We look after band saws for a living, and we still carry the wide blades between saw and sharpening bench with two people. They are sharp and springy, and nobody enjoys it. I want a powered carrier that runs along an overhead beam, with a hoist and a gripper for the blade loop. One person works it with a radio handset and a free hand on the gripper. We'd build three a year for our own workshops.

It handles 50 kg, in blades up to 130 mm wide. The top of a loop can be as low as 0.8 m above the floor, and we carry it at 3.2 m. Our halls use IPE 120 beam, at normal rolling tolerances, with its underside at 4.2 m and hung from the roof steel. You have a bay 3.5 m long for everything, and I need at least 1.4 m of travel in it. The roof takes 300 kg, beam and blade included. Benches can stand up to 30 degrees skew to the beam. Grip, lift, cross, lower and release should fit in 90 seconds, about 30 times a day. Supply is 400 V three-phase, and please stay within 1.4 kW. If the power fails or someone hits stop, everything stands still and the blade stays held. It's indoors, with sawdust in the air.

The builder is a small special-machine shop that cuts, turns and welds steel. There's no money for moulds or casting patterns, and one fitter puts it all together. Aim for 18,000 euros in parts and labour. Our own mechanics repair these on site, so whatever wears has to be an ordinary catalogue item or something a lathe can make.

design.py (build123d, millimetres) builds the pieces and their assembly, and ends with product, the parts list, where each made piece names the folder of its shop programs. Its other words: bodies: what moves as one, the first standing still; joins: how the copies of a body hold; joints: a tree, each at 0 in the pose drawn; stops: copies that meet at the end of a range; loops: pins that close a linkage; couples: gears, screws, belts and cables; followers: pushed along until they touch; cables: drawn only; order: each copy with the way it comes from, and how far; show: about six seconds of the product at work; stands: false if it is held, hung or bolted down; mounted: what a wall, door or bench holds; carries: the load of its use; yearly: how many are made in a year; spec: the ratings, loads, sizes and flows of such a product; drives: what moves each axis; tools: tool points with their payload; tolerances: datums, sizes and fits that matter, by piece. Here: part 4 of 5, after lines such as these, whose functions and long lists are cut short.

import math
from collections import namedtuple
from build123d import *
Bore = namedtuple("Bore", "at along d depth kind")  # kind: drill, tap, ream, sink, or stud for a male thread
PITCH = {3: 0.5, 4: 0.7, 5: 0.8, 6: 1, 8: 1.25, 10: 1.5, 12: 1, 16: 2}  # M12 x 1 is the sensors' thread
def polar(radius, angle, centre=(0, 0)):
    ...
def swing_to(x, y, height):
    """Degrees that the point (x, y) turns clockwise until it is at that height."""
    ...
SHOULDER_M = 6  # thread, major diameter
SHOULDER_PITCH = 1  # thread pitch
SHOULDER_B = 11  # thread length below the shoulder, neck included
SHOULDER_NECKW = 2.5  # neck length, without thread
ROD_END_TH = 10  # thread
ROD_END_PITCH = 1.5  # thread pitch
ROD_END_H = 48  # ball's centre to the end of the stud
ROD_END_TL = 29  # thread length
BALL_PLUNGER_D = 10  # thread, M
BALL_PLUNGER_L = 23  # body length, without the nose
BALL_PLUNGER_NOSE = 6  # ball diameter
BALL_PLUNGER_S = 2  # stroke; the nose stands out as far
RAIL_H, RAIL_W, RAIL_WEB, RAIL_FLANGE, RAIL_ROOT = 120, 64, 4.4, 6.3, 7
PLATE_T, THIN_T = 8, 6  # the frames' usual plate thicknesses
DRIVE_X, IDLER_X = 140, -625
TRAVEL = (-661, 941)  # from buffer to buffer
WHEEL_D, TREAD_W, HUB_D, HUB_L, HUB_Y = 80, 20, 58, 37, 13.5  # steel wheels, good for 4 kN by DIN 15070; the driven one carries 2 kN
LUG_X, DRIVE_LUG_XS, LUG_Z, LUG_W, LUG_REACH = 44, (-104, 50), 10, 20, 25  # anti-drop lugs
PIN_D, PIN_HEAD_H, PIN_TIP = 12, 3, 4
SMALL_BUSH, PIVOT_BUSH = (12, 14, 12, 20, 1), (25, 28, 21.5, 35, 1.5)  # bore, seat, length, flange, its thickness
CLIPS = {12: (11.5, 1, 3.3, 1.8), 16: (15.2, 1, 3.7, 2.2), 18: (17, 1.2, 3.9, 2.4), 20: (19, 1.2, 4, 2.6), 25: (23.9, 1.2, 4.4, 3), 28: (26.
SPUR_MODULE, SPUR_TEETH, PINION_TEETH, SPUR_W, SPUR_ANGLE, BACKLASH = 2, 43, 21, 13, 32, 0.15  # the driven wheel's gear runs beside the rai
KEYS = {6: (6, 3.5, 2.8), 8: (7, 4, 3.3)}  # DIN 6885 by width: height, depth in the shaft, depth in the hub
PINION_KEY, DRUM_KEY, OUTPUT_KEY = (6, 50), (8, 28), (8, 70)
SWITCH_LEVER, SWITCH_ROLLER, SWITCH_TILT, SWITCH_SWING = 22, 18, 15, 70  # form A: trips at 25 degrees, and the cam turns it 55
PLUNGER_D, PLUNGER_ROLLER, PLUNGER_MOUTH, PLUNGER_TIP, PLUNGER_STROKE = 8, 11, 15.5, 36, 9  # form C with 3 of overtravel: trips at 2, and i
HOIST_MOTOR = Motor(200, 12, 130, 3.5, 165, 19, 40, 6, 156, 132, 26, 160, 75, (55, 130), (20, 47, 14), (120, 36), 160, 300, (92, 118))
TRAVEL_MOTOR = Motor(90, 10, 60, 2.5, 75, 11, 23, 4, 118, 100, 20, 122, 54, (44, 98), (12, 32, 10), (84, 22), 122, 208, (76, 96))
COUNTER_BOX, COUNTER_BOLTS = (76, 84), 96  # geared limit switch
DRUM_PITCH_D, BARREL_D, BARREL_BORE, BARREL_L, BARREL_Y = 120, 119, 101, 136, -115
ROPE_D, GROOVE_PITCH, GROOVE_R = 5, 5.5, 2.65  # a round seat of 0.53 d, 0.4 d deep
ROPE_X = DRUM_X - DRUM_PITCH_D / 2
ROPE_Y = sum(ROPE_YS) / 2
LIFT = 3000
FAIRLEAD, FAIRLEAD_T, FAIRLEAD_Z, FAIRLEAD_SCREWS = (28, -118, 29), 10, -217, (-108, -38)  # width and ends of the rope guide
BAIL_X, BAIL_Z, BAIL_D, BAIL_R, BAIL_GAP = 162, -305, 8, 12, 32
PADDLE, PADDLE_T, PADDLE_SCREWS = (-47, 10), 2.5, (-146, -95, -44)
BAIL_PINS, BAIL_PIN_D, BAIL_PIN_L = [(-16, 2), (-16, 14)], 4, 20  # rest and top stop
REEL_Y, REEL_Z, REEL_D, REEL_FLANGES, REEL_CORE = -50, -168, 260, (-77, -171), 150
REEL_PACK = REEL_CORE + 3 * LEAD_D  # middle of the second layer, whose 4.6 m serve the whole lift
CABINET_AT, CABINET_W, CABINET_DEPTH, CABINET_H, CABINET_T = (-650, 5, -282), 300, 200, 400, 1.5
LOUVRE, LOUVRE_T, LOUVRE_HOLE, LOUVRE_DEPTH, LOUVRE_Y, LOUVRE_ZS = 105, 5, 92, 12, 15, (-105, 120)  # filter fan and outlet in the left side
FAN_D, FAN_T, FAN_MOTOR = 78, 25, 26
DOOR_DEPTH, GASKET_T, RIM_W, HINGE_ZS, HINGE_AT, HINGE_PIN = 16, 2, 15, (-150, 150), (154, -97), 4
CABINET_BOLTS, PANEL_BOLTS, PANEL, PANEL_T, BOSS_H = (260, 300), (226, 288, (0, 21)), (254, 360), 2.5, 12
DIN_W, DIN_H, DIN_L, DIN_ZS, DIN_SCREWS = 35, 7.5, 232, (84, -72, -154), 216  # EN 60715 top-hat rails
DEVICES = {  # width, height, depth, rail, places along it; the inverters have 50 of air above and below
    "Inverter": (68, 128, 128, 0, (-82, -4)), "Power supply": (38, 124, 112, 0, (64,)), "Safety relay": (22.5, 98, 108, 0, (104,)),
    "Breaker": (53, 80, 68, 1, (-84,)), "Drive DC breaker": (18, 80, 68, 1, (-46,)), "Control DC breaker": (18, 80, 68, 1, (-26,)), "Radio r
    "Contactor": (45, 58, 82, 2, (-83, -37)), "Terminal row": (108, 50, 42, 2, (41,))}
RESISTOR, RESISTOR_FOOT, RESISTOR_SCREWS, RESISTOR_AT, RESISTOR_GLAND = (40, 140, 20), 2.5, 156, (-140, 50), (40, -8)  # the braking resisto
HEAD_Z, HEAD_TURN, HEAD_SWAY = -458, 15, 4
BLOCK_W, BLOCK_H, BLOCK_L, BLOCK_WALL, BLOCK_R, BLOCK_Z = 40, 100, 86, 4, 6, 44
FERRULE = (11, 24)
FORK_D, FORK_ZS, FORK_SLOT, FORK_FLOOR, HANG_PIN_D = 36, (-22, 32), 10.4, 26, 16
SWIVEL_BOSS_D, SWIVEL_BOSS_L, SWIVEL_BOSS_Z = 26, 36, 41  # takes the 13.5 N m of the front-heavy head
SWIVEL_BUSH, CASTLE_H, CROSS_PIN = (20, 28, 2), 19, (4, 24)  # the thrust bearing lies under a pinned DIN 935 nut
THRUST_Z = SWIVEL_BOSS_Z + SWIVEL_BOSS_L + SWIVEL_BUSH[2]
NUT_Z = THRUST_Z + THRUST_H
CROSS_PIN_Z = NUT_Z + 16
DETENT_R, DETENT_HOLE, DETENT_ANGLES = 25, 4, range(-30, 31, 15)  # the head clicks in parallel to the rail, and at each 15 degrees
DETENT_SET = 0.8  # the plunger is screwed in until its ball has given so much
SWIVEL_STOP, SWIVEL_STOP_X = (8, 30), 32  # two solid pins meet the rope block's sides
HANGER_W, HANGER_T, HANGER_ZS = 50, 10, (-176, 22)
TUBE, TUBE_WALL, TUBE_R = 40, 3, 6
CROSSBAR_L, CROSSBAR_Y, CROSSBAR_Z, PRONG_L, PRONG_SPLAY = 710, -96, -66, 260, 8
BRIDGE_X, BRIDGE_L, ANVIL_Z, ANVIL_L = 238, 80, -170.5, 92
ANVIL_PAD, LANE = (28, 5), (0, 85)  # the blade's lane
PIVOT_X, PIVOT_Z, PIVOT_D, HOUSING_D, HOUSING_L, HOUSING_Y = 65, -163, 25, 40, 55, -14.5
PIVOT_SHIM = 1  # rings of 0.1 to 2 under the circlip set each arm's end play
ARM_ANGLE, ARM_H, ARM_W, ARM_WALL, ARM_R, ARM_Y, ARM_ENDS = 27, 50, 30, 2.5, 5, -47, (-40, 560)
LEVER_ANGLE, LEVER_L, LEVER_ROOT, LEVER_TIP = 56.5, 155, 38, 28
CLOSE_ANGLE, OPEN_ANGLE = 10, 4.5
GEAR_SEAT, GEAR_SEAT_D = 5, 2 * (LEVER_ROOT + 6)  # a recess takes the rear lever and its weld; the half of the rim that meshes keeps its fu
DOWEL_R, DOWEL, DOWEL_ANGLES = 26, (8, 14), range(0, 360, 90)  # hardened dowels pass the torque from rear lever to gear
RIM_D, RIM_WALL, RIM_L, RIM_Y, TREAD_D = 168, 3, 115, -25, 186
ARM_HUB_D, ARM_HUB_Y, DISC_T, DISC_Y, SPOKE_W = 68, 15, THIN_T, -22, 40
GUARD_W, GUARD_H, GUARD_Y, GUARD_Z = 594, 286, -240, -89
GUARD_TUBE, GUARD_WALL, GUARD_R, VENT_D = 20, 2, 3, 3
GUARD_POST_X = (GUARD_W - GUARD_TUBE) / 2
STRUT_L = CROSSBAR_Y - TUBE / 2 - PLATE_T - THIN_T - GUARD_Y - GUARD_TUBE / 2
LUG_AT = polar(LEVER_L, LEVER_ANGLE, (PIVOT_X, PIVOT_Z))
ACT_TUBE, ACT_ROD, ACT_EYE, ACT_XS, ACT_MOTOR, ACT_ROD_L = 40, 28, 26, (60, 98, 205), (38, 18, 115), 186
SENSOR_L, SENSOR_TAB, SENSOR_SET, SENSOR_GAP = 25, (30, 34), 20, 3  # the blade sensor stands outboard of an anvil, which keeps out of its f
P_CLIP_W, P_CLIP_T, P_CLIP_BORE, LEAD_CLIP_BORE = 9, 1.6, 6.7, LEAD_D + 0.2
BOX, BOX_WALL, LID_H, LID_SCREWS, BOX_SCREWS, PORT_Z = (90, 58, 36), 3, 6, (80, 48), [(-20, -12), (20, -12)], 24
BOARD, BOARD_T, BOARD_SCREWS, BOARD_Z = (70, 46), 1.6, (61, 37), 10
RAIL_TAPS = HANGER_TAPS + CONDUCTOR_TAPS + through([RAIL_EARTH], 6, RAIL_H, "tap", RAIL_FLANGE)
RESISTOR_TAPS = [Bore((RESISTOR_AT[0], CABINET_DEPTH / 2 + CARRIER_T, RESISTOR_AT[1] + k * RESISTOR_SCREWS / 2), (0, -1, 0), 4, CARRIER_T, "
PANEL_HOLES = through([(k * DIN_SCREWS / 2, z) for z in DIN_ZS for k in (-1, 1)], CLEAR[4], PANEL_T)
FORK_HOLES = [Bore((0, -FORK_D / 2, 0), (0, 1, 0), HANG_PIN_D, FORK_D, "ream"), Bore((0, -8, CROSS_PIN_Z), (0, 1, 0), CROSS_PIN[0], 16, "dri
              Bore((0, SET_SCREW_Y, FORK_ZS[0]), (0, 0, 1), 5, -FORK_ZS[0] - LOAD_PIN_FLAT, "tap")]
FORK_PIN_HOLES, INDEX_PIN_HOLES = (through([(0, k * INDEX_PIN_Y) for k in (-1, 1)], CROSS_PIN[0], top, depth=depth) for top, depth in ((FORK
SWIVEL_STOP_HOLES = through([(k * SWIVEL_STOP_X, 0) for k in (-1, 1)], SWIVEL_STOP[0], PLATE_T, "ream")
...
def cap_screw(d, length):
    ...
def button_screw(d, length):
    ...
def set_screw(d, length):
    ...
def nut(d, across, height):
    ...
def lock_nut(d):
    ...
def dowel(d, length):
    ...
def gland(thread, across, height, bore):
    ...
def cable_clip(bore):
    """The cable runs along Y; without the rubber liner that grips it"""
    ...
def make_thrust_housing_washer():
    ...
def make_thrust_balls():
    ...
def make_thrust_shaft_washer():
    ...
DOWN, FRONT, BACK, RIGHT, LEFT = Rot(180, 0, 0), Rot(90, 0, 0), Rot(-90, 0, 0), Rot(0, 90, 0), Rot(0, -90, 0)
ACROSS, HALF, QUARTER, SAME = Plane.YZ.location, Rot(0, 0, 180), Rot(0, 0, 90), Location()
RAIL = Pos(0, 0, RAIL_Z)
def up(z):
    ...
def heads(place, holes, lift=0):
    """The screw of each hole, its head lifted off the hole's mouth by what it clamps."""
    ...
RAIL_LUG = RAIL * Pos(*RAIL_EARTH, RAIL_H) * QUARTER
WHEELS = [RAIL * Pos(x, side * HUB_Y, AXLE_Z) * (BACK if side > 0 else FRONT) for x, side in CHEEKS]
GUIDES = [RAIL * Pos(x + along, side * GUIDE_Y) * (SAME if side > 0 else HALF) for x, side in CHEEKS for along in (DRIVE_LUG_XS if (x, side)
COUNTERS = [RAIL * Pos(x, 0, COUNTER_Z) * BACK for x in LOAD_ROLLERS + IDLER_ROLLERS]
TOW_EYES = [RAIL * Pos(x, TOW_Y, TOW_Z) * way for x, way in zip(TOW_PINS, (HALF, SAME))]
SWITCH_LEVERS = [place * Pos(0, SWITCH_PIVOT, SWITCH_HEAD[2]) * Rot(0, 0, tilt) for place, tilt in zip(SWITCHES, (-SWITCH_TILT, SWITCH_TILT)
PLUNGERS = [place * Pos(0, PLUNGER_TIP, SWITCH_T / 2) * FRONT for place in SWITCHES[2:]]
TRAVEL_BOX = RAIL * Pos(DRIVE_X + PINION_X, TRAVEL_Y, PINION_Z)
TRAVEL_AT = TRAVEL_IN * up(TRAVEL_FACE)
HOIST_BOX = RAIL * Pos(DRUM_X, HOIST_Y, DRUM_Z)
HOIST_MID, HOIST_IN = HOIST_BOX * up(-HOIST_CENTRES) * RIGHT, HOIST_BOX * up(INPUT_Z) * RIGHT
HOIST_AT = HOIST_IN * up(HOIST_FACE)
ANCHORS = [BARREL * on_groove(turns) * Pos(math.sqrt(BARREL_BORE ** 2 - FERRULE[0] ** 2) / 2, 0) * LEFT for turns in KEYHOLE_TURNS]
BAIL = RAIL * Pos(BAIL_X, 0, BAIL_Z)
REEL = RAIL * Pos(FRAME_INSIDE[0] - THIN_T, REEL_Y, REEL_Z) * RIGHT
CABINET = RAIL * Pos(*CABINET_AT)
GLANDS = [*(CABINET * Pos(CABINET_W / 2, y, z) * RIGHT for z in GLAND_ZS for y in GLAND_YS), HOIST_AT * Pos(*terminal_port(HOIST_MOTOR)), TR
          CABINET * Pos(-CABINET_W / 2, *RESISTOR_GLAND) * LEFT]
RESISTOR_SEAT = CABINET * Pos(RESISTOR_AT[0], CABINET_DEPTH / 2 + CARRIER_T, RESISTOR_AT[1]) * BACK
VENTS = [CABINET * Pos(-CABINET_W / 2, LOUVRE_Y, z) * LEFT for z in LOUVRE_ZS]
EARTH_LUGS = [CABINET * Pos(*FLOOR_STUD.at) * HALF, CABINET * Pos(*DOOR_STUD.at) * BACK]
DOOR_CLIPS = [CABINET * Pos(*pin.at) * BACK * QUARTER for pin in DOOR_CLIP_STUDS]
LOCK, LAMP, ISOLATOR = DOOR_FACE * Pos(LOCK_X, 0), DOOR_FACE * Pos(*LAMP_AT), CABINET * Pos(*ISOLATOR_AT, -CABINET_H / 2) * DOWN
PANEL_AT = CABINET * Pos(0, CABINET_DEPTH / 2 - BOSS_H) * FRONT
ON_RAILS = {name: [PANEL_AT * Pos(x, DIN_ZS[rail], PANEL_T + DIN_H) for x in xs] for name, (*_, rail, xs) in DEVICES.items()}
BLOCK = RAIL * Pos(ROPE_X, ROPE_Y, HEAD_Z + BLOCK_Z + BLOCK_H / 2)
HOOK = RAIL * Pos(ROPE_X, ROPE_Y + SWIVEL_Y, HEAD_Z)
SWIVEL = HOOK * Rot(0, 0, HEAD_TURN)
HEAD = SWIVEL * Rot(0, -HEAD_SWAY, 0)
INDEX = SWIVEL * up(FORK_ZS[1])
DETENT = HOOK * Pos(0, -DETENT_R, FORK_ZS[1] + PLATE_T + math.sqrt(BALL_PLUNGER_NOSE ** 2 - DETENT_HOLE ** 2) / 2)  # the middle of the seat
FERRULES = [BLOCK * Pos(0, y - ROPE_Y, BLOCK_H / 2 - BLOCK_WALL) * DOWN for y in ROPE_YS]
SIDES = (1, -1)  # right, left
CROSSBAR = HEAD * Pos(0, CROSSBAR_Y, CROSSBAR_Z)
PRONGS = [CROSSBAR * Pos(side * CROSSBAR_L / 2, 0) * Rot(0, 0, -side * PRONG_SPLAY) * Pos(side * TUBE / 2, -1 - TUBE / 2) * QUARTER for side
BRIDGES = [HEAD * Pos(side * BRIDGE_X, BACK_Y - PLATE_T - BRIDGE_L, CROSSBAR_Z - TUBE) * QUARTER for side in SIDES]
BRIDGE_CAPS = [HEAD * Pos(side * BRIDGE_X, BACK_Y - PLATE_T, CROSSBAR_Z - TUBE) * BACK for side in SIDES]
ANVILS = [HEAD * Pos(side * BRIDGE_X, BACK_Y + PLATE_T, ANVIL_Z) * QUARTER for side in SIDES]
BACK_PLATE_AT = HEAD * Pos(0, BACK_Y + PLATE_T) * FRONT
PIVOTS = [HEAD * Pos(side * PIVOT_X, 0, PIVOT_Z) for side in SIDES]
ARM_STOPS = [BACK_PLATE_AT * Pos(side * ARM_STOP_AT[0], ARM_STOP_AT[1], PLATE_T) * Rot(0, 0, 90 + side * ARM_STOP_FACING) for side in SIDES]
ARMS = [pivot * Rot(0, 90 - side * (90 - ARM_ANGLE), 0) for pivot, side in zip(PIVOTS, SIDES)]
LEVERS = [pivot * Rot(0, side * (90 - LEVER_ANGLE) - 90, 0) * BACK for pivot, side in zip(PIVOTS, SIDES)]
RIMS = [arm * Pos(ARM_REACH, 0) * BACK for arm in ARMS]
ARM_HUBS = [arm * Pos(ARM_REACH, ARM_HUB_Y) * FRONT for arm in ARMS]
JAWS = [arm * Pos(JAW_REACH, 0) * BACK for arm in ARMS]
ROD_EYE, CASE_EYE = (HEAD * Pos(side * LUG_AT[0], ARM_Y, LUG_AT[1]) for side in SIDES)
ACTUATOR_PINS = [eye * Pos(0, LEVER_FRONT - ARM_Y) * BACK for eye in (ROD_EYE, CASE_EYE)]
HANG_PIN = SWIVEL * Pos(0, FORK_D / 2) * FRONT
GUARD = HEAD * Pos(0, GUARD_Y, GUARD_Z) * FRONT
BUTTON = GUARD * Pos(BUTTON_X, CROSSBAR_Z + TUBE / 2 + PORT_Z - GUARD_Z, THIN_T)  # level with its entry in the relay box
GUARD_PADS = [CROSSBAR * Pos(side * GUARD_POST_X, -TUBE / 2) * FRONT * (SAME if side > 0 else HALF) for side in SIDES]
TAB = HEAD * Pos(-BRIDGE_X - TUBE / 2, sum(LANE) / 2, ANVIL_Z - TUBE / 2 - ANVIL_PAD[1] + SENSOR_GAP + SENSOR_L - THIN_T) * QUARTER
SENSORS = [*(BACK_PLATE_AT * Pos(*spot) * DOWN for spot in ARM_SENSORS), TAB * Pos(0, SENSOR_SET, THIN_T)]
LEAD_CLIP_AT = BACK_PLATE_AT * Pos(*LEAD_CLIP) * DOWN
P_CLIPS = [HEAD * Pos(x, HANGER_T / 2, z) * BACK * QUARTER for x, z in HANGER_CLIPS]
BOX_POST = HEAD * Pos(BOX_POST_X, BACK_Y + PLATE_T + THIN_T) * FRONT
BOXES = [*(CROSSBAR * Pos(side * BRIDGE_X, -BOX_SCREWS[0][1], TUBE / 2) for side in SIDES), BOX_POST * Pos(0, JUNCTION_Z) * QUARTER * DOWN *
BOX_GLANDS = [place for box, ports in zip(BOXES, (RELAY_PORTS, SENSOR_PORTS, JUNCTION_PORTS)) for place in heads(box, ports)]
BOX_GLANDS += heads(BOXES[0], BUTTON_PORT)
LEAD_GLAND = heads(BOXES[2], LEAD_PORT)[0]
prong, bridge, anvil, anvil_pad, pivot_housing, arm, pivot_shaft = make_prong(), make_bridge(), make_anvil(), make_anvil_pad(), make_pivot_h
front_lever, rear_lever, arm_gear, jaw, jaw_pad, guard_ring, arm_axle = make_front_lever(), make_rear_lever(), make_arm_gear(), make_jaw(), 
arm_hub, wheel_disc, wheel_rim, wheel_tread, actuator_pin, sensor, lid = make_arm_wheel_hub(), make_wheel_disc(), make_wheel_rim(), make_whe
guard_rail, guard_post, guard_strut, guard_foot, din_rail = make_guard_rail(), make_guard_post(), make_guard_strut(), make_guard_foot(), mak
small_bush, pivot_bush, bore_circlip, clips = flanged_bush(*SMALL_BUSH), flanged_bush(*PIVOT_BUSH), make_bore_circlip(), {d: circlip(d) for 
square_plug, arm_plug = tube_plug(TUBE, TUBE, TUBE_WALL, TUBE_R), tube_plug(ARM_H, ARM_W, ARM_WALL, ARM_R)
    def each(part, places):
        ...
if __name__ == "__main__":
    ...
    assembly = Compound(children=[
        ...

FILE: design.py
        VENTS[0] * filter_vent(fan=True),  # Filter fan-1
        VENTS[0] * make_fan_impeller(),  # Fan impeller-1
        VENTS[1] * filter_vent(),  # Filter vent-1
        *each(make_earth_lug(), [*EARTH_LUGS, RAIL_LUG]),  # Earth lug
        *each(lock_nut(6), [place * up(1) for place in EARTH_LUGS]),  # Earth nut
        *each(lock_nut(4), [place * up(P_CLIP_T) for place in DOOR_CLIPS]),  # Clip nut
        CABINET * make_door(),  # Cabinet door-1
        CABINET * make_door_gasket(),  # Door gasket-1
        *each(dowel(HINGE_PIN, 36), [CABINET * Pos(*HINGE_AT, z - 18) for z in HINGE_ZS]),  # Hinge pin
        LOCK * make_lock_housing(),  # Lock housing-1
        LOCK * make_lock_cam(),  # Lock cam-1
        LAMP * make_lamp(),  # Signal lamp-1
        *each(nut(22, 27, 5), [LOCK * DOWN * up(CABINET_T), LAMP * DOWN * up(CABINET_T), ISOLATOR, BUTTON * DOWN * up(THIN_T)]),  # Panel nut
        ISOLATOR * make_isolator(),  # Isolator-1
        ISOLATOR * make_isolator_knob(),  # Isolator knob-1
        *each(gland(20, 24, 27, 11.2), [*GLANDS, LEAD_GLAND]),  # Cable gland
        *each(nut(20, 26, 6), [place * DOWN * up(CABINET_T) for place in GLANDS[:9] + GLANDS[11:]]),  # Gland nut
        PANEL_AT * make_mounting_plate(),  # Mounting plate-1
        *each(cap_screw(6, 10), heads(CABINET, CABINET_TAPS[4:], PANEL_T)),  # Mounting screw
        *each(din_rail, [PANEL_AT * Pos(0, z, PANEL_T) for z in DIN_ZS]),  # DIN rail
        *each(button_screw(4, 10), heads(PANEL_AT, PANEL_HOLES, 1)),  # DIN rail screw
        *each(lock_nut(4), [place * DOWN for place in heads(PANEL_AT, PANEL_HOLES, -PANEL_T)]),  # DIN rail nut
        *each(din_device("Inverter"), ON_RAILS["Inverter"]),  # Inverter
        RESISTOR_SEAT * make_braking_resistor(),  # Braking resistor-1
        *each(cap_screw(4, 6), heads(CABINET, RESISTOR_TAPS, RESISTOR_FOOT)),  # Resistor screw
        *each(din_device("Power supply"), ON_RAILS["Power supply"]),  # Power supply
        *each(din_device("Contactor"), ON_RAILS["Contactor"]),  # Contactor
        *each(din_device("Safety relay"), ON_RAILS["Safety relay"]),  # Safety relay
        *each(din_device("Controller"), ON_RAILS["Controller"]),  # Controller
        *each(din_device("Breaker"), ON_RAILS["Breaker"]),  # Breaker
        *each(din_device("Drive DC breaker"), ON_RAILS["Drive DC breaker"]),  # Drive DC breaker
        *each(din_device("Control DC breaker"), ON_RAILS["Control DC breaker"]),  # Control DC breaker
        *each(din_device("Radio receiver"), ON_RAILS["Radio receiver"]),  # Radio receiver
        *each(din_device("Terminal row"), ON_RAILS["Terminal row"]),  # Terminal row

        BLOCK * make_rope_block(),  # Rope block-1
        *each(sleeve(FERRULE[0], ROPE_D, 0, FERRULE[1]), FERRULES + ANCHORS),  # Rope ferrule
        HOOK * up(SWIVEL_BOSS_Z) * make_swivel_boss(),  # Swivel boss-1
        HOOK * up(SWIVEL_BOSS_Z + SWIVEL_BOSS_L) * make_swivel_bush(),  # Swivel bush-1
        HOOK * up(THRUST_Z) * make_thrust_housing_washer(),  # Thrust bearing housing washer-1
        HOOK * up(THRUST_Z) * make_thrust_balls(),  # Thrust bearing balls-1
        HOOK * up(THRUST_Z) * make_thrust_shaft_washer(),  # Thrust bearing shaft washer-1
        SWIVEL * make_swivel_fork(),  # Swivel fork-1
        SWIVEL * up(NUT_Z) * make_castle_nut(),  # Castle nut-1
        SWIVEL * Pos(0, -CROSS_PIN[1] / 2, CROSS_PIN_Z) * BACK * sleeve(CROSS_PIN[0], 2.4, 0, CROSS_PIN[1]),  # Cross pin-1
        INDEX * make_index_plate(),  # Index plate-1
        *each(sleeve(CROSS_PIN[0], 2.4, -CROSS_PIN[1], 0), heads(INDEX, INDEX_PIN_HOLES)),  # Index pin
        *each(dowel(*SWIVEL_STOP), heads(INDEX, SWIVEL_STOP_HOLES, -PLATE_T)),  # Swivel stop pin
        DETENT * up(BALL_PLUNGER_S - DETENT_SET - BALL_PLUNGER_NOSE / 2) * DOWN * make_ball_plunger_body(),  # Detent plunger-1
        DETENT * up(BALL_PLUNGER_S - BALL_PLUNGER_NOSE / 2) * DOWN * make_ball_plunger_ball(),  # Detent ball-1
        HOOK * Pos(0, -DETENT_R, BLOCK_Z + BLOCK_WALL) * nut(10, 16, 5),  # Detent nut-1
        HANG_PIN * make_load_pin(),  # Load pin-1
        *each(set_screw(5, 16), heads(SWIVEL, FORK_HOLES[2:], 16 - FORK_HOLES[2].depth)),  # Load pin screw
        HANG_PIN * up(FORK_GRIP) * clips[HANG_PIN_D],  # Suspension circlip-1
        HEAD * Pos(0, HANGER_T / 2) * FRONT * make_head_hanger(),  # Head hanger-1
        BACK_PLATE_AT * make_back_plate(),  # Back plate-1
        CROSSBAR * make_crossbar(),  # Crossbar-1
        *each(prong, PRONGS),  # Prong
        *each(bridge, BRIDGES),  # Bridge
        *each(make_bridge_cap(), BRIDGE_CAPS),  # Bridge cap
        *each(cap_screw(8, 16), [screw for place in BRIDGE_CAPS for screw in heads(place, BRIDGE_CAP_HOLES, PLATE_T)]),  # Bridge screw
        *each(anvil, ANVILS),  # Anvil
        *each(anvil_pad, [HEAD * Pos(side * BRIDGE_X, sum(LANE) / 2, ANVIL_Z - TUBE / 2) * DOWN for side in SIDES]),  # Anvil pad
        PRONGS[0] * LEFT * square_plug,  # Grey plug-1
        *each(square_plug, [*(place * LEFT for place in [PRONGS[1], *BRIDGES]), *(place * RIGHT * up(PRONG_L) for place in PRONGS), *(place * RIGHT * up(ANVIL_L) for place in ANVILS)]),  # Tube plug
        *each(pivot_housing, [place * BACK * up(HOUSING_Y) for place in PIVOTS]),  # Pivot housing
        *each(pivot_bush, [place * Pos(0, y) * way for place in PIVOTS for y, way in ((HOUSING_Y, FRONT), (HOUSING_Y + HOUSING_L, BACK))]),  # Pivot bush
        TAB * make_sensor_tab(),  # Sensor tab-1
        BOX_POST * make_box_post(),  # Box post-1
        *each(sensor, SENSORS[:2]),  # Arm sensor
        SENSORS[2] * sensor,  # Blade sensor-1
        *each(cable_clip(P_CLIP_BORE), P_CLIPS + DOOR_CLIPS),  # Cable clip
        LEAD_CLIP_AT * cable_clip(LEAD_CLIP_BORE),  # Lead clip-1
        *each(button_screw(4, 10), [place * up(P_CLIP_T) for place in [*P_CLIPS, LEAD_CLIP_AT]]),  # Clip screw
        *each(arm, [place * Pos(0, ARM_Y) for place in ARMS]),  # Arm
        *each(make_arm_stop(), ARM_STOPS),  # Arm stop
        *each(hex_bolt(8, 25), [screw for place in ARM_STOPS for screw in heads(place, ARM_STOP_HOLES)]),  # Arm stop screw
        *each(arm_plug, [place * Pos(x, ARM_Y) * way for place in ARMS for x, way in zip(ARM_ENDS, (LEFT, RIGHT))]),  # Arm plug
        *each(front_lever, [place * up(LEVER_FRONT) for place in LEVERS]),  # Front lever
        *each(rear_lever, [place * up(LEVER_BACK - THIN_T) for place in LEVERS]),  # Rear lever
        *each(pivot_shaft, LEVERS),  # Pivot shaft
        *each(sleeve(PIVOT_BUSH[3], PIVOT_D + 0.1, -PIVOT_SHIM, 0), [place * up(PIVOT_CLIP_Y) for place in LEVERS]),  # Pivot shim
        *each(clips[PIVOT_D], [place * up(PIVOT_CLIP_Y) for place in LEVERS]),  # Pivot circlip
        *each(arm_gear, [place * up(LEVER_BACK - GEAR_SEAT) * Rot(0, 0, -GEAR_PHASE) for place in LEVERS]),  # Arm gear
        *each(dowel(*DOWEL), [place * Pos(*polar(DOWEL_R, angle), LEVER_BACK - THIN_T + 0.5) for place in LEVERS for angle in DOWEL_ANGLES]),  # Gear dowel
        *each(jaw, JAWS),  # Jaw
        *each(jaw_pad, JAWS),  # Jaw pad
        *each(guard_ring, [place * up(ARM_Y + ARM_W / 2) for place in RIMS]),  # Guard ring
        *each(arm_axle, ARM_HUBS),  # Arm axle
        *each(arm_hub, ARM_HUBS),  # Arm wheel hub
        *each(wheel_disc, [place * up(DISC_Y) for place in RIMS]),  # Wheel disc
        *each(wheel_rim, [place * up(RIM_Y) for place in RIMS]),  # Wheel rim
        *each(wheel_tread, [place * up(RIM_Y) for place in RIMS]),  # Wheel tread
        *each(make_wheel_collar(), [place * up(RIM_Y) for place in RIMS]),  # Wheel collar
        CASE_EYE * make_actuator(),  # Grip actuator-1
        ROD_EYE * make_actuator_rod(),  # Actuator rod-1
        *each(actuator_pin, ACTUATOR_PINS),  # Actuator pin
        *each(clips[PIN_D], [place * up(LEVER_GRIP) for place in ACTUATOR_PINS]),  # Actuator circlip
        *each(guard_rail, [GUARD * way * Pos(0, (GUARD_H - GUARD_TUBE) / 2) for way in (SAME, HALF)]),  # Guard rail
        *each(guard_post, [GUARD * QUARTER * way * Pos(0, GUARD_POST_X) for way in (HALF, SAME)]),  # Guard post
        GUARD * up(4) * make_mesh(),  # Guard mesh-1
        BUTTON * up(-THIN_T) * make_button_plate(),  # Button plate-1
        BUTTON * make_grip_button(),  # Grip button-1
        *each(guard_strut, [CROSSBAR * Pos(side * GUARD_POST_X, -(TUBE + STRUT_L) / 2 - PLATE_T - THIN_T) * QUARTER for side in SIDES]),  # Guard strut
        *each(make_guard_pad(), GUARD_PADS),  # Guard pad
        *each(guard_foot, [place * up(PLATE_T) for place in GUARD_PADS]),  # Guard foot
        *each(cap_screw(6, 12), [screw for place in GUARD_PADS for screw in heads(place, GUARD_PAD_HOLES, THIN_T)]),  # Guard bolt
        BOXES[0] * enclosure(RELAY_PORTS + BUTTON_PORT, board=True),  # Relay box-1
        BOXES[1] * enclosure(SENSOR_PORTS),  # Sensor box-1
        BOXES[2] * enclosure(JUNCTION_PORTS + LEAD_PORT),  # Junction box-1
        *each(cap_screw(3, 8), [place * Pos(*spot, BOX_WALL) for place in BOXES for spot in BOX_SCREWS]),  # Box screw
        *each(lid, [place * up(BOX[2]) for place in BOXES]),  # Box lid
        *each(cap_screw(3, 12), [screw for place in BOXES for screw in heads(place, LID_TAPS, LID_H)]),  # Lid screw
        *each(gland(12, 15, 19, 6.7), BOX_GLANDS),  # Box gland
        BOXES[0] * up(BOARD_Z) * make_relay_board(),  # Relay board-1
        *each(cap_screw(3, 8), heads(BOXES[0], BOARD_TAPS, BOARD_T)),  # Board screw
    ])

# ---- Parts list

BLUE, RED, GREY, PALE = "#3d9be9 paint", "#f53b35 paint", "#b4b2ae paint", "#e3e7e1 paint"
S235, S355, C45, CRMO, ZINC = "mild steel S235", "structural steel S355", "steel C45", "alloy steel 42CrMo4", "zinc steel"


def listed(text):
    return text.split(", ")


def made(names, material, finish, **more):
    return {name: {"folder": name.lower().replace(" ", "_"), "material": material, "finish": finish, **more} for name in listed(names)}


def standard(names, size):
    return {name: {"bought": size} for name in listed(names)}


def unit(sold_as, *parts):
    """The pieces of one bought unit: name, material, finish, grams and its threads, if any."""
    return {name: {"bought": sold_as, "material": material, "finish": finish, "grams": grams, **({"threads": threads[0]} if threads else {})} for name, material, finish, grams, *threads in parts}


def tapped(holes, pitch=None):
    return [{"male": h.kind == "stud", "d": h.d, "pitch": pitch or PITCH[h.d], "from": h.at, "to": Vector(h.at) + Vector(h.along) * h.depth} for h in holes]


def thread(d, pitch, start, end, male=True):
    return [{"male": male, "d": d, "pitch": pitch, "from": (0, 0, start), "to": (0, 0, end)}]


def motor_unit(axis, sold_as, m, grams, paint, cowl, taps):
    port = tapped([Bore(terminal_port(m), (0, 0, -1), 20, 12, "tap")], 1.5)
    shares = [("motor flange", "aluminium", paint, 0.08, tapped(taps)), ("motor housing", "aluminium", paint, 0.13, port), ("motor stator", "electrical steel, copper windings", "copper", 0.34),
              ("motor rotor", "steel", "steel", 0.22), ("motor bearing", "bearing steel 100Cr6", "bright steel", 0.008), ("motor end shield", "aluminium", paint, 0.04),
              ("brake disc", "friction lining", "#7a6a3a plastic", 0.012), ("brake armature", "steel", "steel", 0.03), ("brake magnet", "steel", ZINC, 0.085),
              ("brake spring", "spring steel", "steel", 0.0003), ("motor fan", "PA6", "black plastic", 0.006), ("motor cowl", "mild steel", cowl, 0.04)]
    return unit(sold_as, *((f"{axis} {name}", material, finish, round(grams * share), *threads) for name, material, finish, share, *threads in shares))


PIECES = {
    **made("Hanger foot, Stay plate, End stop, Switch cam, Load bar, Cheek spacer, Gearbox plate", S235, GREY),
    **made("Idler bar, Side plate, Drive plate, Striker, Drop lug, Tow lug, End plate, Rib, Hoist plate, Bearing pad, Cabinet hanger", S235, BLUE),
    **made("Head hanger, Back plate, Crossbar, Prong, Bridge, Bridge cap, Guard pad, Anvil, Sensor tab, Box post", S235, BLUE),
    **made("Guard ring, Wheel disc, Wheel rim, Guard rail, Guard post, Guard strut, Guard foot, Button plate", S235, RED),
    **made("Arm, Front lever, Rear lever, Pivot shaft, Jaw, Arm axle, Arm wheel hub", S355, RED),
    **made("Trolley axle, Pivot housing", S355, BLUE),
    **made("Drum barrel, Drum hub", S355, "blackened steel"),
    **made("Tow bar, Limit post, Limit bail, Rope block, Swivel boss, Arm stop", S235, ZINC),
    **made("Limit paddle", S235, "blackened steel"),
    **made("Trolley wheel, Counter roller, Roller spacer, Roller pin, Actuator pin, Index plate", C45, ZINC),
    **made("Arm gear", CRMO, ZINC),
    **made("Swivel fork", C45, ZINC, threads=thread(16, PITCH[16], FORK_RELIEF[2], FORK[2][2])),
    **made("Pinion shaft, Drum shaft", CRMO, "blackened steel"),
    **made("Mounting plate, Cheek shim", "galvanised steel DX51D", ZINC),
    **made("Swivel bush", "phosphor bronze", "bronze"),
    **made("Guide roller", "PA6", "white plastic"),
    **made("Rope guide, Rope keeper", "acetal (POM)", "black plastic"),
    **made("Anvil pad, Jaw pad, Wheel tread, Wheel collar", "rubber NBR", "black rubber"),
    **made("Relay board", "FR4", "green"),
    **standard("Hanger screw", "ISO4762 M6x14"), **standard("Pad screw, Geared switch screw", "ISO4762 M6x16"), **standard("Mounting screw, Earth screw", "ISO4762 M6x10"),
    **standard("Post screw", "ISO4762 M5x35"), **standard("Guard bolt", "ISO4762 M6x12"), **standard("Bridge screw", "ISO4762 M8x16"), **standard("Tow screw", "ISO4762 M10x25"),
    **standard("Switch screw", "ISO4762 M4x40"), **standard("Resistor screw", "ISO4762 M4x6"), **standard("Rope guide screw, Keeper screw, Collector screw", "ISO4762 M4x16"), **standard("Lid screw", "ISO4762 M3x12"), **standard("Board screw, Box screw", "ISO4762 M3x8"),
    **standard("Stay bolt", "ISO4017 M8x30"), **standard("Stop bolt, Arm stop screw", "ISO4017 M8x25"), **standard("Trip screw, Reel screw, Travel gearbox screw", "ISO4017 M6x16"), **standard("Cabinet screw, Sight screw", "ISO4017 M8x12"),
    **standard("Cheek screw", "ISO4017 M10x30"), **standard("Flange bearing screw", "ISO4017 M10x25"), **standard("Hoist motor bolt", "ISO4017 M10x40"), **standard("Travel motor screw", "ISO4017 M5x16"),
    **standard("Conductor screw", "ISO10642 M4x14"), **standard("Hoist gearbox screw", "ISO10642 M8x25"),
    **standard("Paddle screw, DIN rail screw, Clip screw", "ISO7380 M4x10"), **standard("Hoist plate screw", "ISO7380 M5x16"),
    **standard("Stay nut, Stop nut", "ISO7040 M8"), **standard("Hoist motor nut", "ISO7040 M10"), **standard("Earth nut", "ISO7040 M6"), **standard("DIN rail nut, Clip nut", "ISO10511 M4"),
    **standard("Trip nut", "ISO4035 M6"), **standard("Rod end nut, Detent nut", "ISO4035 M10"), **standard("Load pin screw", "ISO4026 M5x16"), **standard("Cheek washer, Flange bearing washer", "ISO7089 M10"),
    **standard("Bail stop pin", "ISO2338 4x20"), **standard("Hinge pin", "ISO2338 4x36"), **standard("Cheek dowel, Swivel stop pin", "ISO2338 8x30"),
    **unit("hardened dowel pin 8 m6 x 14, steel, ISO 8734", ("Gear dowel", "bearing steel 100Cr6", "bright steel", 5.5)),
    **unit("ball bearing 6204-2RS, 20 x 47 x 14", ("Wheel bearing inner ring", "bearing steel 100Cr6", "bright steel", 30), ("Wheel bearing outer ring", "bearing steel 100Cr6", "bright steel", 80)),
    **{name: {"bought": f"shaft circlip DIN 471 {d} x {CLIPS[d][1]}", "material": "spring steel", "finish": "blackened steel", "flexible": True}
       for name, d in (("Axle circlip", 20), ("Pivot circlip", 25), ("Roller circlip", 12), ("Actuator circlip", 12), ("Pinion circlip", 18), ("Drum circlip", 28), ("Suspension circlip", 16))},
    "Hub circlip": {"bought": "bore circlip DIN 472 47 x 1.75", "material": "spring steel", "finish": "blackened steel", "grams": 6, "flexible": True},
    **{name: {"bought": f"parallel key DIN6885 A {w} x {KEYS[w][0]} x {length}", "material": C45, "finish": "steel", "grams": round(w * KEYS[w][0] * length * 0.0075)}
       for name, (w, length) in (("Pinion key", PINION_KEY), ("Drum key", DRUM_KEY), ("Output key", OUTPUT_KEY))},
    **unit("IPE 120 beam, 2800 long, sawn, drilled and painted by the steel stockist, wheel tracks left bare", ("Rail", S235, "#c5cccc paint", 29000, tapped(RAIL_TAPS))),
    **unit("turnbuckle DIN 1480 M10, fork and eye", ("Turnbuckle", "steel", ZINC, 300)),
    **unit("rubber buffer 30 x 20 with M8 stud", ("Buffer", "rubber NR", "black rubber", 32, thread(8, PITCH[8], 0, -12))),
    **unit("finger-safe flat conductor rail, 3 phases and earth, 400 V 40 A, with end feed", ("Conductor housing", "PVC", "#2f8f4f plastic", 1550), ("Conductor", "copper", "copper", 185)),
    **unit("insulating end cap for the conductor rail", ("Conductor end cap", "PVC", "#2f8f4f plastic", 20)),
    **unit("current collector, 4 sprung carbon brushes, 400 V 20 A", ("Current collector", "PA6-GF30 V0", "black plastic", 90), ("Collector brush", "carbon", "dark grey", 8)),
    **unit("shoulder screw 8 x 12, M6, ISO 7379, 12.9", ("Guide screw", "alloy steel 12.9", "blackened steel", 12.2, thread(SHOULDER_M, SHOULDER_PITCH, -SHOULDER_NECKW, -SHOULDER_B))),
    **unit("flanged plain bush 12 x 14 x 12, flange 20, PTFE lined", ("Roller bush", "bronze", "bronze", 5)),
    **unit("flanged plain bush 25 x 28 x 21.5, flange 35, PTFE lined", ("Pivot bush", "bronze", "bronze", 24)),
    **unit("rod end M10, male, right-hand, bore 10, 14 kN", ("Rod end", ZINC, ZINC, 37.1, thread(ROD_END_TH, ROD_END_PITCH, -ROD_END_H, ROD_END_TL - ROD_END_H)), ("Rod end ball", "bearing steel", "chrome", 16.9)),
    "Cable tie": {"bought": "cable tie 200 x 4.8", "material": "PA6", "finish": "black plastic", "grams": 1, "flexible": True},
    **unit("roller lever limit switch EN 50047, 1 NC + 1 NO, 24 V 3 A, spring return", ("Limit switch", "PBT-GF30 V0", "#5a6fb5 plastic", 95, tapped(SWITCH_PORT, 1.5)), ("Switch lever", "steel", "blackened steel", 15)),
    **unit("roller plunger limit switch EN 50047 with overtravel, stroke 9, 2 NC, 24 V 3 A, spring return", ("Plunger switch", "PBT-GF30 V0", "#5a6fb5 plastic", 85, tapped(SWITCH_PORT, 1.5)), ("Switch plunger", "steel", "steel", 10)),
    **unit("rubber-lined cable clip DIN 3016, 6 x 9", ("Cable clip", "steel", ZINC, 3)),
    **unit("rubber-lined cable clip DIN 3016, 11 x 9", ("Lead clip", "steel", ZINC, 5)),
    **unit("cable gland M20 x 1.5, nylon, IP68", ("Cable gland", "PA6", "light grey plastic", 12, thread(20, 1.5, 0, -8))),
    **unit("cable gland M16 x 1.5, nylon, IP68", ("Switch gland", "PA6", "white plastic", 8, thread(16, 1.5, 0, -8))),
    **unit("cable gland M12 x 1.5, nylon, IP68", ("Box gland", "PA6", "light grey plastic", 4, thread(12, 1.5, 0, -8))),
    **unit("gland lock nut M20 x 1.5", ("Gland nut", "PA6", "light grey plastic", 2, thread(20, 1.5, 0, 6, False))),
    **unit("panel nut M22 x 1.5", ("Panel nut", "zinc", ZINC, 8, thread(22, 1.5, 0, 5, False))),
    **unit("push button 22 mm, spring return, 1 NO, 24 V, IP67, with moulded cable", ("Grip button", "PA6-GF30 V0", "black plastic", 40, thread(22, 1.5, 0, -16))),
    **unit("stock spur gear module 2, 43 teeth, bored to 58 and faced to 13 on the lathe", ("Wheel gear", C45, "steel", 320)),
    **unit("stock spur gear module 2, 21 teeth, bored to 20 and faced to 13 on the lathe", ("Pinion gear", C45, "steel", 110)),
    **unit("worm gearbox size 40, 10:1, hollow shaft 18, long output flange, IEC 63 B14", ("Travel gearbox", "aluminium", BLUE, 1500), ("Travel worm wheel", "phosphor bronze", "bronze", 600),
           ("Travel worm", "hardened steel", "ground steel", 280), ("Travel output bearing", "bearing steel 100Cr6", "bright steel", 115), ("Travel output seal", "rubber NBR", "black rubber", 8), ("Travel worm bearing", "bearing steel 100Cr6", "bright steel", 69)),
    **unit("helical-worm gearbox size 63, 60:1, hollow shaft 28, IEC 80 B5", ("Hoist gearbox", "aluminium", GREY, 7600, tapped(HOIST_GEARBOX_TAPS)), ("Hoist worm wheel", "phosphor bronze", "bronze", 2100),
           ("Hoist worm", "hardened steel", "ground steel", 900), ("Hoist input pinion", "hardened steel", "ground steel", 1000), ("Hoist output bearing", "bearing steel 100Cr6", "bright steel", 190),
           ("Hoist output seal", "rubber NBR", "black rubber", 15), ("Hoist worm bearing", "bearing steel 100Cr6", "bright steel", 106), ("Hoist input bearing", "bearing steel 100Cr6", "bright steel", 150)),

    **motor_unit("Travel", "IEC induction motor 63 B14, 0.18 kW, 1350 rpm, 230/400 V, with 24 V spring brake 4 N m", TRAVEL_MOTOR, 5800, BLUE, BLUE, TRAVEL_MOTOR_TAPS),
    **motor_unit("Hoist", "IEC induction motor 80 B5, 0.75 kW, 1400 rpm, 230/400 V, with 24 V spring brake 10 N m", HOIST_MOTOR, 13500, "#d6d6d4 paint", "black paint", []),
    **unit("geared limit switch with crank pin and 10-turn potentiometer, 4 cams, 24 V", ("Geared limit switch", "PBT-GF30 V0", "dark grey plastic", 380, tapped([Bore((COUNTER_BOX[0] / 2, 0, COUNTER_BOX[1] - 20), (-1, 0, 0), 16, 10, "tap")], 1.5)),
           ("Geared switch spindle", "stainless steel 303", "steel", 35)),
    **unit("flanged bearing unit UCF204, shaft 20, bolts 64 apart", ("Flange bearing housing", "cast iron", "green paint", 450), ("Flange bearing outer ring", "bearing steel 100Cr6", "bright steel", 88), ("Flange bearing inner ring", "bearing steel 100Cr6", "bright steel", 72)),
    **unit("steel wire rope 5 mm, 19 x 7 rotation-resistant, 16 kN, 4.2 m", ("Wire rope", "steel", ZINC, 420)),
    **unit("shim ring DIN 988 6 x 12 x 1", ("Pad shim", "steel", "steel", 0.7)),
    **unit("shim ring DIN 988 25 x 35 x 1", ("Pivot shim", "steel", "steel", 3.7)),
    **unit("swaged stop ferrule for 5 mm rope", ("Rope ferrule", "steel", ZINC, 14)),
    **unit("spring cable reel 260, pull 10 to 20 N, 9 m of 10 x 0.75 cable 11 across, 10 slip rings 24 V 10 A", ("Reel spindle", "steel", ZINC, 1900), ("Reel spool", "mild steel", "#55788f paint", 2900), ("Reel spring case", "mild steel", "black paint", 1500),
           ("Reel spring", "spring steel", "blackened steel", 220), ("Reel cable", "rubber CR", "#4b5258 plastic", 1400), ("Slip ring cover", "PA6-GF30 V0", "#20292b plastic", 230),
           ("Slip rings", "brass", "brass", 250), ("Slip ring brushes", "phosphor bronze", "bronze", 70), ("Reel bearing", "bearing steel 100Cr6", "bright steel", 80)),
    **unit("steel enclosure 300 x 400 x 200, punched to order", ("Cabinet", "mild steel", PALE, 4500, tapped([*CABINET_TAPS, FLOOR_STUD]))),
    **unit("filter fan 105 x 105, 24 V 2 W, 20 m3/h", ("Filter fan", "ABS V0", "light grey plastic", 130), ("Fan impeller", "PBT-GF30 V0", "black plastic", 20)),
    **unit("crimp ring terminal M6, 2.5 mm2", ("Earth lug", "copper", "copper", 1.5)),
    **unit("louvred filter vent 105 x 105, for a 92 x 92 cut-out", ("Filter vent", "ABS V0", "light grey plastic", 45)),
    **unit("enclosure door 300 x 400 with foamed-in gasket", ("Cabinet door", "mild steel", PALE, 1650, tapped([DOOR_STUD, *DOOR_CLIP_STUDS])), ("Door gasket", "foam", "light grey", 30)),
    **unit("quarter-turn cabinet lock, double bit", ("Lock housing", "zinc", "chrome", 35, thread(22, 1.5, 0, -16)), ("Lock cam", "steel", "blackened steel", 40)),
    **unit("signal lamp 22 mm, green LED, 24 V 0.5 W", ("Signal lamp", "PC", "#12e08c plastic", 18, thread(22, 1.5, 0, -16))),
    **unit("rotary isolator switch, 3 poles, 400 V 16 A, with shrouded terminals", ("Isolator", "PA6-GF30 V0", "dark grey plastic", 120, thread(22, 1.5, -CABINET_T, 7))),
    **unit("padlockable isolator knob", ("Isolator knob", "PA6", "#77644a plastic", 30)),
    **unit("top-hat rail EN 60715, 35 x 7.5, 232 long", ("DIN rail", "steel", ZINC, 80)),
    **unit("frequency inverter 3 x 400 V 0.75 kW 2.4 A, with safe torque off and brake relay", ("Inverter", "PC-ABS V0", "dark grey plastic", 1100)),
    **unit("braking resistor 390 ohm 100 W, aluminium clad, IP65, with thermal cut-out", ("Braking resistor", "aluminium", "aluminium", 350)),
    **unit("DIN rail power supply 400 V to 24 V 10 A 240 W", ("Power supply", "aluminium", "aluminium", 750)),
    **unit("mini contactor, 4 poles and NC mirror contact, 400 V 9 A or 24 V DC 15 A, coil 24 V", ("Contactor", "PA6-GF30 V0", "light grey plastic", 280)),
    **unit("two-channel emergency stop safety relay 24 V, 4 NO + 1 NC, with feedback loop", ("Safety relay", "PA6 V0", "yellow plastic", 200)),
    **unit("programmable controller 24 V, 16 inputs, 2 analogue inputs, 8 outputs", ("Controller", "PC-ABS V0", "grey plastic", 250)),
    **unit("circuit breaker, 3 poles, 400 V C6 A", ("Breaker", "PA6 V0", "white plastic", 350)),
    **unit("circuit breaker, 1 pole, 24 V Z8 A", ("Drive DC breaker", "PA6 V0", "white plastic", 115)),
    **unit("circuit breaker, 1 pole, 24 V Z2 A", ("Control DC breaker", "PA6 V0", "white plastic", 115)),
    **unit("radio remote receiver 24 V with two stop channels", ("Radio receiver", "PC-ABS V0", "orange plastic", 180)),
    **unit("row of 20 two-tier terminal blocks 2.5 mm2, 400 V 24 A, with earth terminals", ("Terminal row", "PA6 V0", "grey plastic", 300)),
    **unit("thrust ball bearing 51103, 17 x 30 x 9", ("Thrust bearing housing washer", "bearing steel 100Cr6", "ground steel", 9.6), ("Thrust bearing balls", "bearing steel 100Cr6", "bright steel", 6.5),
           ("Thrust bearing shaft washer", "bearing steel 100Cr6", "ground steel", 9.9)),
    **unit("castle nut DIN 935 M16", ("Castle nut", "steel", ZINC, 39, thread(16, PITCH[16], 0, CASTLE_H, False))),
    **{name: {"bought": "spring pin ISO 8752 4 x 24", "material": "spring steel", "finish": "steel", "grams": 1.5} for name in ("Cross pin", "Index pin")},
    **unit("ball plunger M10 x 23, socket, steel, 20 to 40 N", ("Detent plunger", "mild steel", "blackened steel", 10.8, thread(BALL_PLUNGER_D, PITCH[BALL_PLUNGER_D], 0, -BALL_PLUNGER_L)),
           ("Detent ball", "hardened steel", "bright steel", 0.9)),
    **unit("load measuring pin 16 x 36, 5 kN, breaks over 25 kN, 24 V, 4 to 20 mA", ("Load pin", "stainless steel 420", "bright steel", 110)),
    **unit("tube plug 60 x 60, grey", ("Bar plug", "LDPE", "#b9b9bd plastic", 15)),
    **unit("tube plug 40 x 40, grey", ("Grey plug", "LDPE", "#b9b9bd plastic", 8)),
    **unit("tube plug 40 x 40, blue", ("Tube plug", "LDPE", "#3d9be9 plastic", 8)),
    **unit("tube plug 50 x 30, red", ("Arm plug", "LDPE", "#f53b35 plastic", 7)),
    **unit("inductive proximity sensor M12 x 1, flush, 24 V, 4 mm, with lock nut", ("Arm sensor", "brass", "chrome", 30, thread(12, PITCH[12], 0, -SENSOR_L))),
    **unit("inductive proximity sensor M12 x 1, 24 V, 8 mm, with lock nut", ("Blade sensor", "brass", "chrome", 30, thread(12, PITCH[12], 0, -SENSOR_L))),
    **unit("electric linear actuator 24 V 6 A, 3500 N, 11 mm/s, stroke 70, 252 to 322 between its eyes, self-locking, with end switches and spring stack", ("Grip actuator", "aluminium", "aluminium", 2300), ("Actuator rod", "stainless steel 304", "bright steel", 500)),
    **unit("welded steel mesh 30 x 30 x 4, cut to 554 x 246", ("Guard mesh", S235, RED, 900)),
    **unit("die-cast box 90 x 58 x 36 with board bosses, 3 entries", ("Relay box", "aluminium", PALE, 125, tapped(LID_TAPS + BOARD_TAPS) + tapped(RELAY_PORTS + BUTTON_PORT, 1.5))),
    **unit("terminal box 90 x 58 x 36, 10 ways, 5 entries", ("Sensor box", "aluminium", GREY, 145, tapped(LID_TAPS) + tapped(SENSOR_PORTS, 1.5))),
    **unit("terminal box 90 x 58 x 36, 10 ways, 3 entries", ("Junction box", "aluminium", PALE, 145, tapped(LID_TAPS) + tapped(JUNCTION_PORTS + LEAD_PORT, 1.5))),
    **unit("lid with seal for box 90 x 58", ("Box lid", "aluminium", PALE, 55)),
}


# ---- Links and joints


def copies(text):
    """'Rib, Arm 2, Lug 1-3' gives Rib-1, Arm-2, Lug-1, Lug-2 and Lug-3; '@name' is a group."""
    names = []
    for item in listed(text):
        name, _, span = item.rpartition(" ")
        if item[0] == "@":
            names.append(item)
        elif span[0].isdigit():
            first, _, last = span.partition("-")
            names += [f"{name}-{n}" for n in range(int(first), int(last or first) + 1)]
        else:
            names.append(f"{item}-1")
    return names


def pair(n):
    """The two copies that belong to the n-th wheel, arm or switch."""
    return f"{2 * n - 1}-{2 * n}"


def point(place, x=0, y=0, z=0):
    return (place * Pos(x, y, z)).position


def axis_of(place):
    return point(place, z=1) - place.position


def joint(name, on, place, moves=None, kind="hinge", **more):
    return {"name": name, "type": kind, "on": on, "moves": moves or name, "at": place.position, "axis": axis_of(place), **more}


def motor_fixed(axis):
    return ", ".join(f"{axis} {name}" for name in listed("motor flange, motor housing, motor stator, motor bearing 1-2, motor end shield, brake armature, brake magnet, brake spring 1-4, motor cowl"))


def motor_turning(axis):
    return f"{axis} motor rotor, {axis} brake disc, {axis} motor fan"


def cheek_parts(n):
    return f"{CHEEK_PLATES[n]}, Cheek spacer {n}, Cheek shim {n}, Cheek washer {pair(n)}, Cheek screw {pair(n)}, Cheek dowel {pair(n)}, Trolley axle {n}, Wheel bearing inner ring {pair(n)}, Axle circlip {n}, Drop lug {pair(n)}, Guide screw {pair(n)}"


def gear_dowels(n):
    return f"Gear dowel {len(DOWEL_ANGLES) * (n - 1) + 1}-{len(DOWEL_ANGLES) * n}"


def switch_parts(n):
    return f"{SWITCH_UNITS[n][0]}, Switch screw {pair(n)}, Switch gland {n}"


CHEEK_PLATES = {1: "Side plate 1", 2: "Side plate 2", 3: "Side plate 3", 4: "Drive plate"}
CHEEK_BODIES = {1: "carrier", 2: "idler", 3: "idler", 4: "carrier"}
HUBS = {1: "Trolley wheel 1", 2: "Trolley wheel 2", 3: "Trolley wheel 3", 4: "Trolley wheel 4", 5: "Arm wheel hub 1", 6: "Arm wheel hub 2"}
SWITCH_UNITS = {1: ("Limit switch 1", "Switch lever 1"), 2: ("Limit switch 2", "Switch lever 2"), 3: ("Plunger switch 1", "Switch plunger 1"), 4: ("Plunger switch 2", "Switch plunger 2")}
HANDS = {1: "right", 2: "left"}
TRAVEL_CASE_PARTS = "Travel gearbox, Travel output bearing 1-2, Travel output seal 1-2, Travel worm bearing 1-2"
HOIST_CASE_PARTS = "Hoist gearbox, Hoist output bearing 1-2, Hoist output seal 1-2, Hoist worm bearing 1-2, Hoist input bearing 1-2"
REEL_FIXED, REEL_TURNING = "Reel spindle, Slip rings", "Reel spool, Reel spring case, Reel spring, Reel cable, Slip ring cover, Slip ring brushes, Reel bearing 1-2"
DEVICE_COPIES = [(f"{name} {k + 1}", rail + 1) for name, (*_, rail, xs) in DEVICES.items() for k in range(len(xs))]

BODIES = {
    "rail": copies("Rail"),
    "carrier": copies(", ".join([
        "Load bar, Bar plug 1-2, Gearbox plate, End plate, Rib, Hoist plate, Sight screw, Hoist plate screw 1-2, Bearing pad, Pad shim 1-4, Pad screw 1-4, Flange bearing housing, Flange bearing outer ring, Flange bearing washer 1-4, Flange bearing screw 1-4",
        cheek_parts(1), cheek_parts(4), "Roller pin 1-2, Roller spacer 1-4, Roller circlip 1-2, Striker 1, Tow lug 1, Rod end ball 1, Tow screw 1", switch_parts(1), switch_parts(3), switch_parts(4),
        TRAVEL_CASE_PARTS, motor_fixed("Travel"), "Travel gearbox screw 1-4, Travel motor screw 1-4", HOIST_CASE_PARTS, motor_fixed("Hoist"),
        "Hoist gearbox screw 1-4, Hoist motor bolt 1-4, Hoist motor nut 1-4, Cable gland 10-11, Geared limit switch, Geared switch screw 1-2, Switch gland 5",
        "Rope guide, Rope guide screw 1-2, Rope keeper 1-2, Keeper screw 1-4, Limit post 1-2, Post screw 1-4, Bail stop pin 1-2", REEL_FIXED, "Reel screw 1-4"])),
    "tow bar": copies("Tow bar, Rod end 1-2, Rod end nut 1-2, Cable tie 1-4"),
    "idler": copies(", ".join([
        "Idler bar, Bar plug 3-4", cheek_parts(2), cheek_parts(3), "Roller pin 3-4, Roller spacer 5-8, Roller circlip 3-4, Striker 2, Tow lug 2, Rod end ball 2, Tow screw 2", switch_parts(2),
        "Current collector, Collector brush 1-4, Collector screw 1-2, Cabinet hanger, Cabinet, Cabinet screw 1-4, Filter fan, Filter vent, Hinge pin 1-2, Panel nut 3, Isolator, Isolator knob",
        "Braking resistor, Resistor screw 1-2, Cable gland 1-9, Cable gland 12, Gland nut 1-10, Mounting plate, Mounting screw 1-4, DIN rail 1-3, DIN rail screw 1-6, DIN rail nut 1-6, Earth lug 1, Earth nut 1", *(name for name, _ in DEVICE_COPIES)])),
    "door": copies("Cabinet door, Door gasket, Lock housing, Signal lamp, Panel nut 1-2, Earth lug 2, Earth nut 2, Cable clip 4-5, Clip nut 1-2"),
    "cabinet fan": copies("Fan impeller"),
    "door lock": copies("Lock cam"),
    **{f"wheel {n}": copies(f"{HUBS[n]}, Wheel bearing outer ring {pair(n)}, Hub circlip {n}" + (", Wheel gear" if n == 4 else "")) for n in CHEEK_PLATES},
    **{f"guide roller {n}": copies(f"Guide roller {n}") for n in range(1, 9)},
    **{f"counter roller {n}": copies(f"Counter roller {n}, Roller bush {pair(n)}") for n in range(1, 5)},
    "pinion": copies("Pinion shaft, Pinion gear, Pinion key, Pinion circlip, Travel worm wheel"),
    "travel rotor": copies(motor_turning("Travel") + ", Travel worm"),
    "drum": copies("Drum shaft, Drum key 1-2, Output key, Drum circlip 1-2, Drum barrel, Drum hub 1-2, Wire rope 1-2, Rope ferrule 3-4, Hoist worm wheel, Flange bearing inner ring, Geared switch spindle"),
    "hoist worm": copies("Hoist worm"),
    "hoist rotor": copies(motor_turning("Hoist") + ", Hoist input pinion"),
    "reel": copies(REEL_TURNING),
    "limit bail": copies("Limit bail, Limit paddle, Paddle screw 1-3, Trip screw 1-2, Trip nut 1-4"),
    "right limit": copies("Switch lever 1"),
    "left limit": copies("Switch lever 2"),
    "upper limit": copies("Switch plunger 1"),
    "final limit": copies("Switch plunger 2"),
    "rope block": copies("Rope block, Rope ferrule 1-2, Swivel boss, Swivel bush, Thrust bearing housing washer, Detent plunger, Detent nut"),
    "detent": copies("Detent ball"),
    "swivel balls": copies("Thrust bearing balls"),
    "swivel": copies("Swivel fork, Thrust bearing shaft washer, Castle nut, Cross pin, Index plate, Index pin 1-2, Swivel stop pin 1-2, Load pin, Load pin screw, Suspension circlip"),
    "head": copies("Back plate, Head hanger, Crossbar, Prong 1-2, Bridge 1-2, Bridge cap 1-2, Bridge screw 1-8, Anvil 1-2, Anvil pad 1-2, Grey plug, Tube plug 1-7, Pivot housing 1-2, Pivot bush 1-4, Sensor tab, Box post, "
                   "Arm stop 1-2, Arm stop screw 1-4, Arm sensor 1-2, Blade sensor, Cable clip 1-3, Lead clip, Clip screw 1-4, Guard rail 1-2, Guard post 1-2, Guard mesh, Guard strut 1-2, Guard foot 1-2, Guard pad 1-2, Guard bolt 1-4, "
                   "Relay box, Sensor box, Junction box, Box screw 1-6, Box lid 1-3, Lid screw 1-12, Box gland 1-10, Cable gland 13, Button plate, Grip button, Panel nut 4, Relay board, Board screw 1-4"),
    **{f"{hand} arm": copies(f"Arm {n}, Arm plug {pair(n)}, Front lever {n}, Rear lever {n}, Pivot shaft {n}, Pivot shim {n}, Pivot circlip {n}, Arm gear {n}, {gear_dowels(n)}, Jaw {n}, Jaw pad {n}, Guard ring {n}, "
                             f"Arm axle {n}, Wheel bearing inner ring {pair(n + 4)}, Axle circlip {n + 4}, Actuator pin {n}, Actuator circlip {n}") for n, hand in HANDS.items()},
    **{f"{hand} arm wheel": copies(f"Arm wheel hub {n}, Wheel disc {n}, Wheel rim {n}, Wheel tread {n}, Wheel collar {n}, Wheel bearing outer ring {pair(n + 4)}, Hub circlip {n + 4}") for n, hand in HANDS.items()},
    "actuator": copies("Grip actuator"),
    "actuator rod": copies("Actuator rod"),
}

DRUM_RATIO = math.radians(DRUM_PITCH_D / 2)  # mm of rope a degree
SWIVEL_LIMIT = math.degrees(math.acos((BLOCK_W + SWIVEL_STOP[0]) / 2 / SWIVEL_STOP_X))
SWAY_LIMIT = swing_to(FORK_D / 2, FORK_FLOOR, HANGER_ZS[1])  # the hanger's top meets the fork's floor
BAIL_LIMIT = swing_to(-BAIL_PINS[1][0], BAIL_PINS[1][1], (BAIL_D + BAIL_PIN_D) / 2 + PADDLE_T)
GRIP = [2 * (polar(LEVER_L, LEVER_ANGLE + swing)[0] + PIVOT_X - LUG_AT[0]) for swing in (CLOSE_ANGLE, -OPEN_ANGLE)]

JOINTS = [
    joint("travel", "rail", RAIL * Pos(DRIVE_X, 0, RAIL_FLANGE) * RIGHT, "carrier", "slide", range=TRAVEL),
    joint("lift", "carrier", RAIL * Pos(ROPE_X, ROPE_Y, FAIRLEAD_Z) * DOWN, "rope block", "cord", range=(0, LIFT)),  # midway between two ropes, which walk 44 along the drum; the geared switch stops it at 0, and 5 higher it would lift the bail
    joint("swivel", "rope block", HOOK * up(THRUST_Z), range=(-SWIVEL_LIMIT - HEAD_TURN, SWIVEL_LIMIT - HEAD_TURN), holds_by=copies("Detent ball, Index plate")),
    joint("detent", "rope block", DETENT, kind="slide", range=(0, BALL_PLUNGER_S - DETENT_SET)),
    joint("swivel balls", "rope block", HOOK * up(THRUST_Z)),  # the cage follows the swivel at half its speed
    joint("sway", "swivel", SWIVEL * FRONT, "head", range=(-SWAY_LIMIT - HEAD_SWAY, SWAY_LIMIT - HEAD_SWAY), holds_by="load"),
    joint("right arm", "head", PIVOTS[0] * FRONT),  # both arms and the actuator swing only as far as the grip takes them, 4.5 degrees down and 10 up
    joint("left arm", "head", PIVOTS[1] * FRONT),
    joint("actuator", "left arm", CASE_EYE * FRONT),
    joint("grip", "actuator", CASE_EYE * RIGHT * up(ACT_XS[2]), "actuator rod", "slide", range=GRIP),
    *(joint(f"{hand} arm wheel", f"{hand} arm", ARM_HUBS[n - 1] * up(HUB_L / 2)) for n, hand in HANDS.items()),
    joint("idler travel", "rail", RAIL * Pos(IDLER_X, 0, RAIL_FLANGE) * RIGHT, "idler", "slide", range=TRAVEL),
    joint("tow swivel", "carrier", TOW_EYES[0], "tow bar"),  # both rod ends are ball joints, which swing only in a curve of the rail
    *(joint(f"wheel {n}", body, WHEELS[n - 1] * up(HUB_L / 2)) for n, body in CHEEK_BODIES.items()),
    *(joint(f"guide roller {k + 1}", CHEEK_BODIES[k // 2 + 1], place * up(LUG_Z / 2)) for k, place in enumerate(GUIDES)),
    *(joint(f"counter roller {k + 1}", "carrier" if k < 2 else "idler", place) for k, place in enumerate(COUNTERS)),
    joint("pinion", "carrier", TRAVEL_BOX * BACK),
    joint("travel rotor", "carrier", TRAVEL_AT),
    joint("drum", "carrier", HOIST_BOX * FRONT, range=(0, LIFT / DRUM_RATIO)),
    joint("hoist worm", "carrier", HOIST_MID),
    joint("hoist rotor", "carrier", HOIST_AT),
    joint("reel", "carrier", REEL * up(sum(REEL_FLANGES) / 2) * DOWN),
    joint("limit bail", "carrier", BAIL * BACK, range=(0, BAIL_LIMIT)),
    joint("right limit", "carrier", SWITCH_LEVERS[0], range=(0, SWITCH_SWING)),
    joint("left limit", "idler", SWITCH_LEVERS[1] * DOWN, range=(0, SWITCH_SWING)),
    *(joint(name, "carrier", place, kind="slide", range=(0, PLUNGER_STROKE)) for name, place in zip(("upper limit", "final limit"), PLUNGERS)),
    joint("cabinet fan", "idler", VENTS[0] * up(-LOUVRE_DEPTH - FAN_T / 2)),  # runs on its own motor whenever the supply is on
    joint("door", "idler", CABINET * Pos(*HINGE_AT), range=(0, 90), after={"door lock": 90}, holds_by="hand"),
    joint("door lock", "door", LOCK, range=(0, 90), holds_by=copies("Lock cam, Cabinet")),
]

COUPLES = [
    *({"follows": f"wheel {n}", "drive": "travel" if body == "carrier" else "idler travel", "between": copies(f"{HUBS[n]}, Rail"), "friction": True} for n, body in CHEEK_BODIES.items()),
    {"follows": "pinion", "drive": "wheel 4", "ratio": -SPUR_TEETH / PINION_TEETH, "between": copies("Pinion gear, Wheel gear")},
    {"follows": "travel rotor", "drive": "pinion", "ratio": 10, "between": copies("Travel worm, Travel worm wheel"), "unit": True},
    {"follows": "lift", "drive": "drum", "ratio": DRUM_RATIO, "drum": "Drum barrel-1"},
    {"follows": "hoist worm", "drive": "drum", "ratio": 30, "between": copies("Hoist worm, Hoist worm wheel"), "unit": True},
    {"follows": "hoist rotor", "drive": "hoist worm", "ratio": -2, "between": copies("Hoist input pinion, Hoist worm"), "unit": True},
    {"follows": "reel", "drive": "lift", "ratio": math.degrees(2 / REEL_PACK), "cable": True},  # with a full spool: it turns faster as it empties
    {"follows": "left arm", "drive": "right arm", "ratio": -1, "between": copies("Arm gear 2, Arm gear 1")},
]


def joined(kind, base, others):
    return [[other, copies(base)[0], kind] for other in copies(others)]
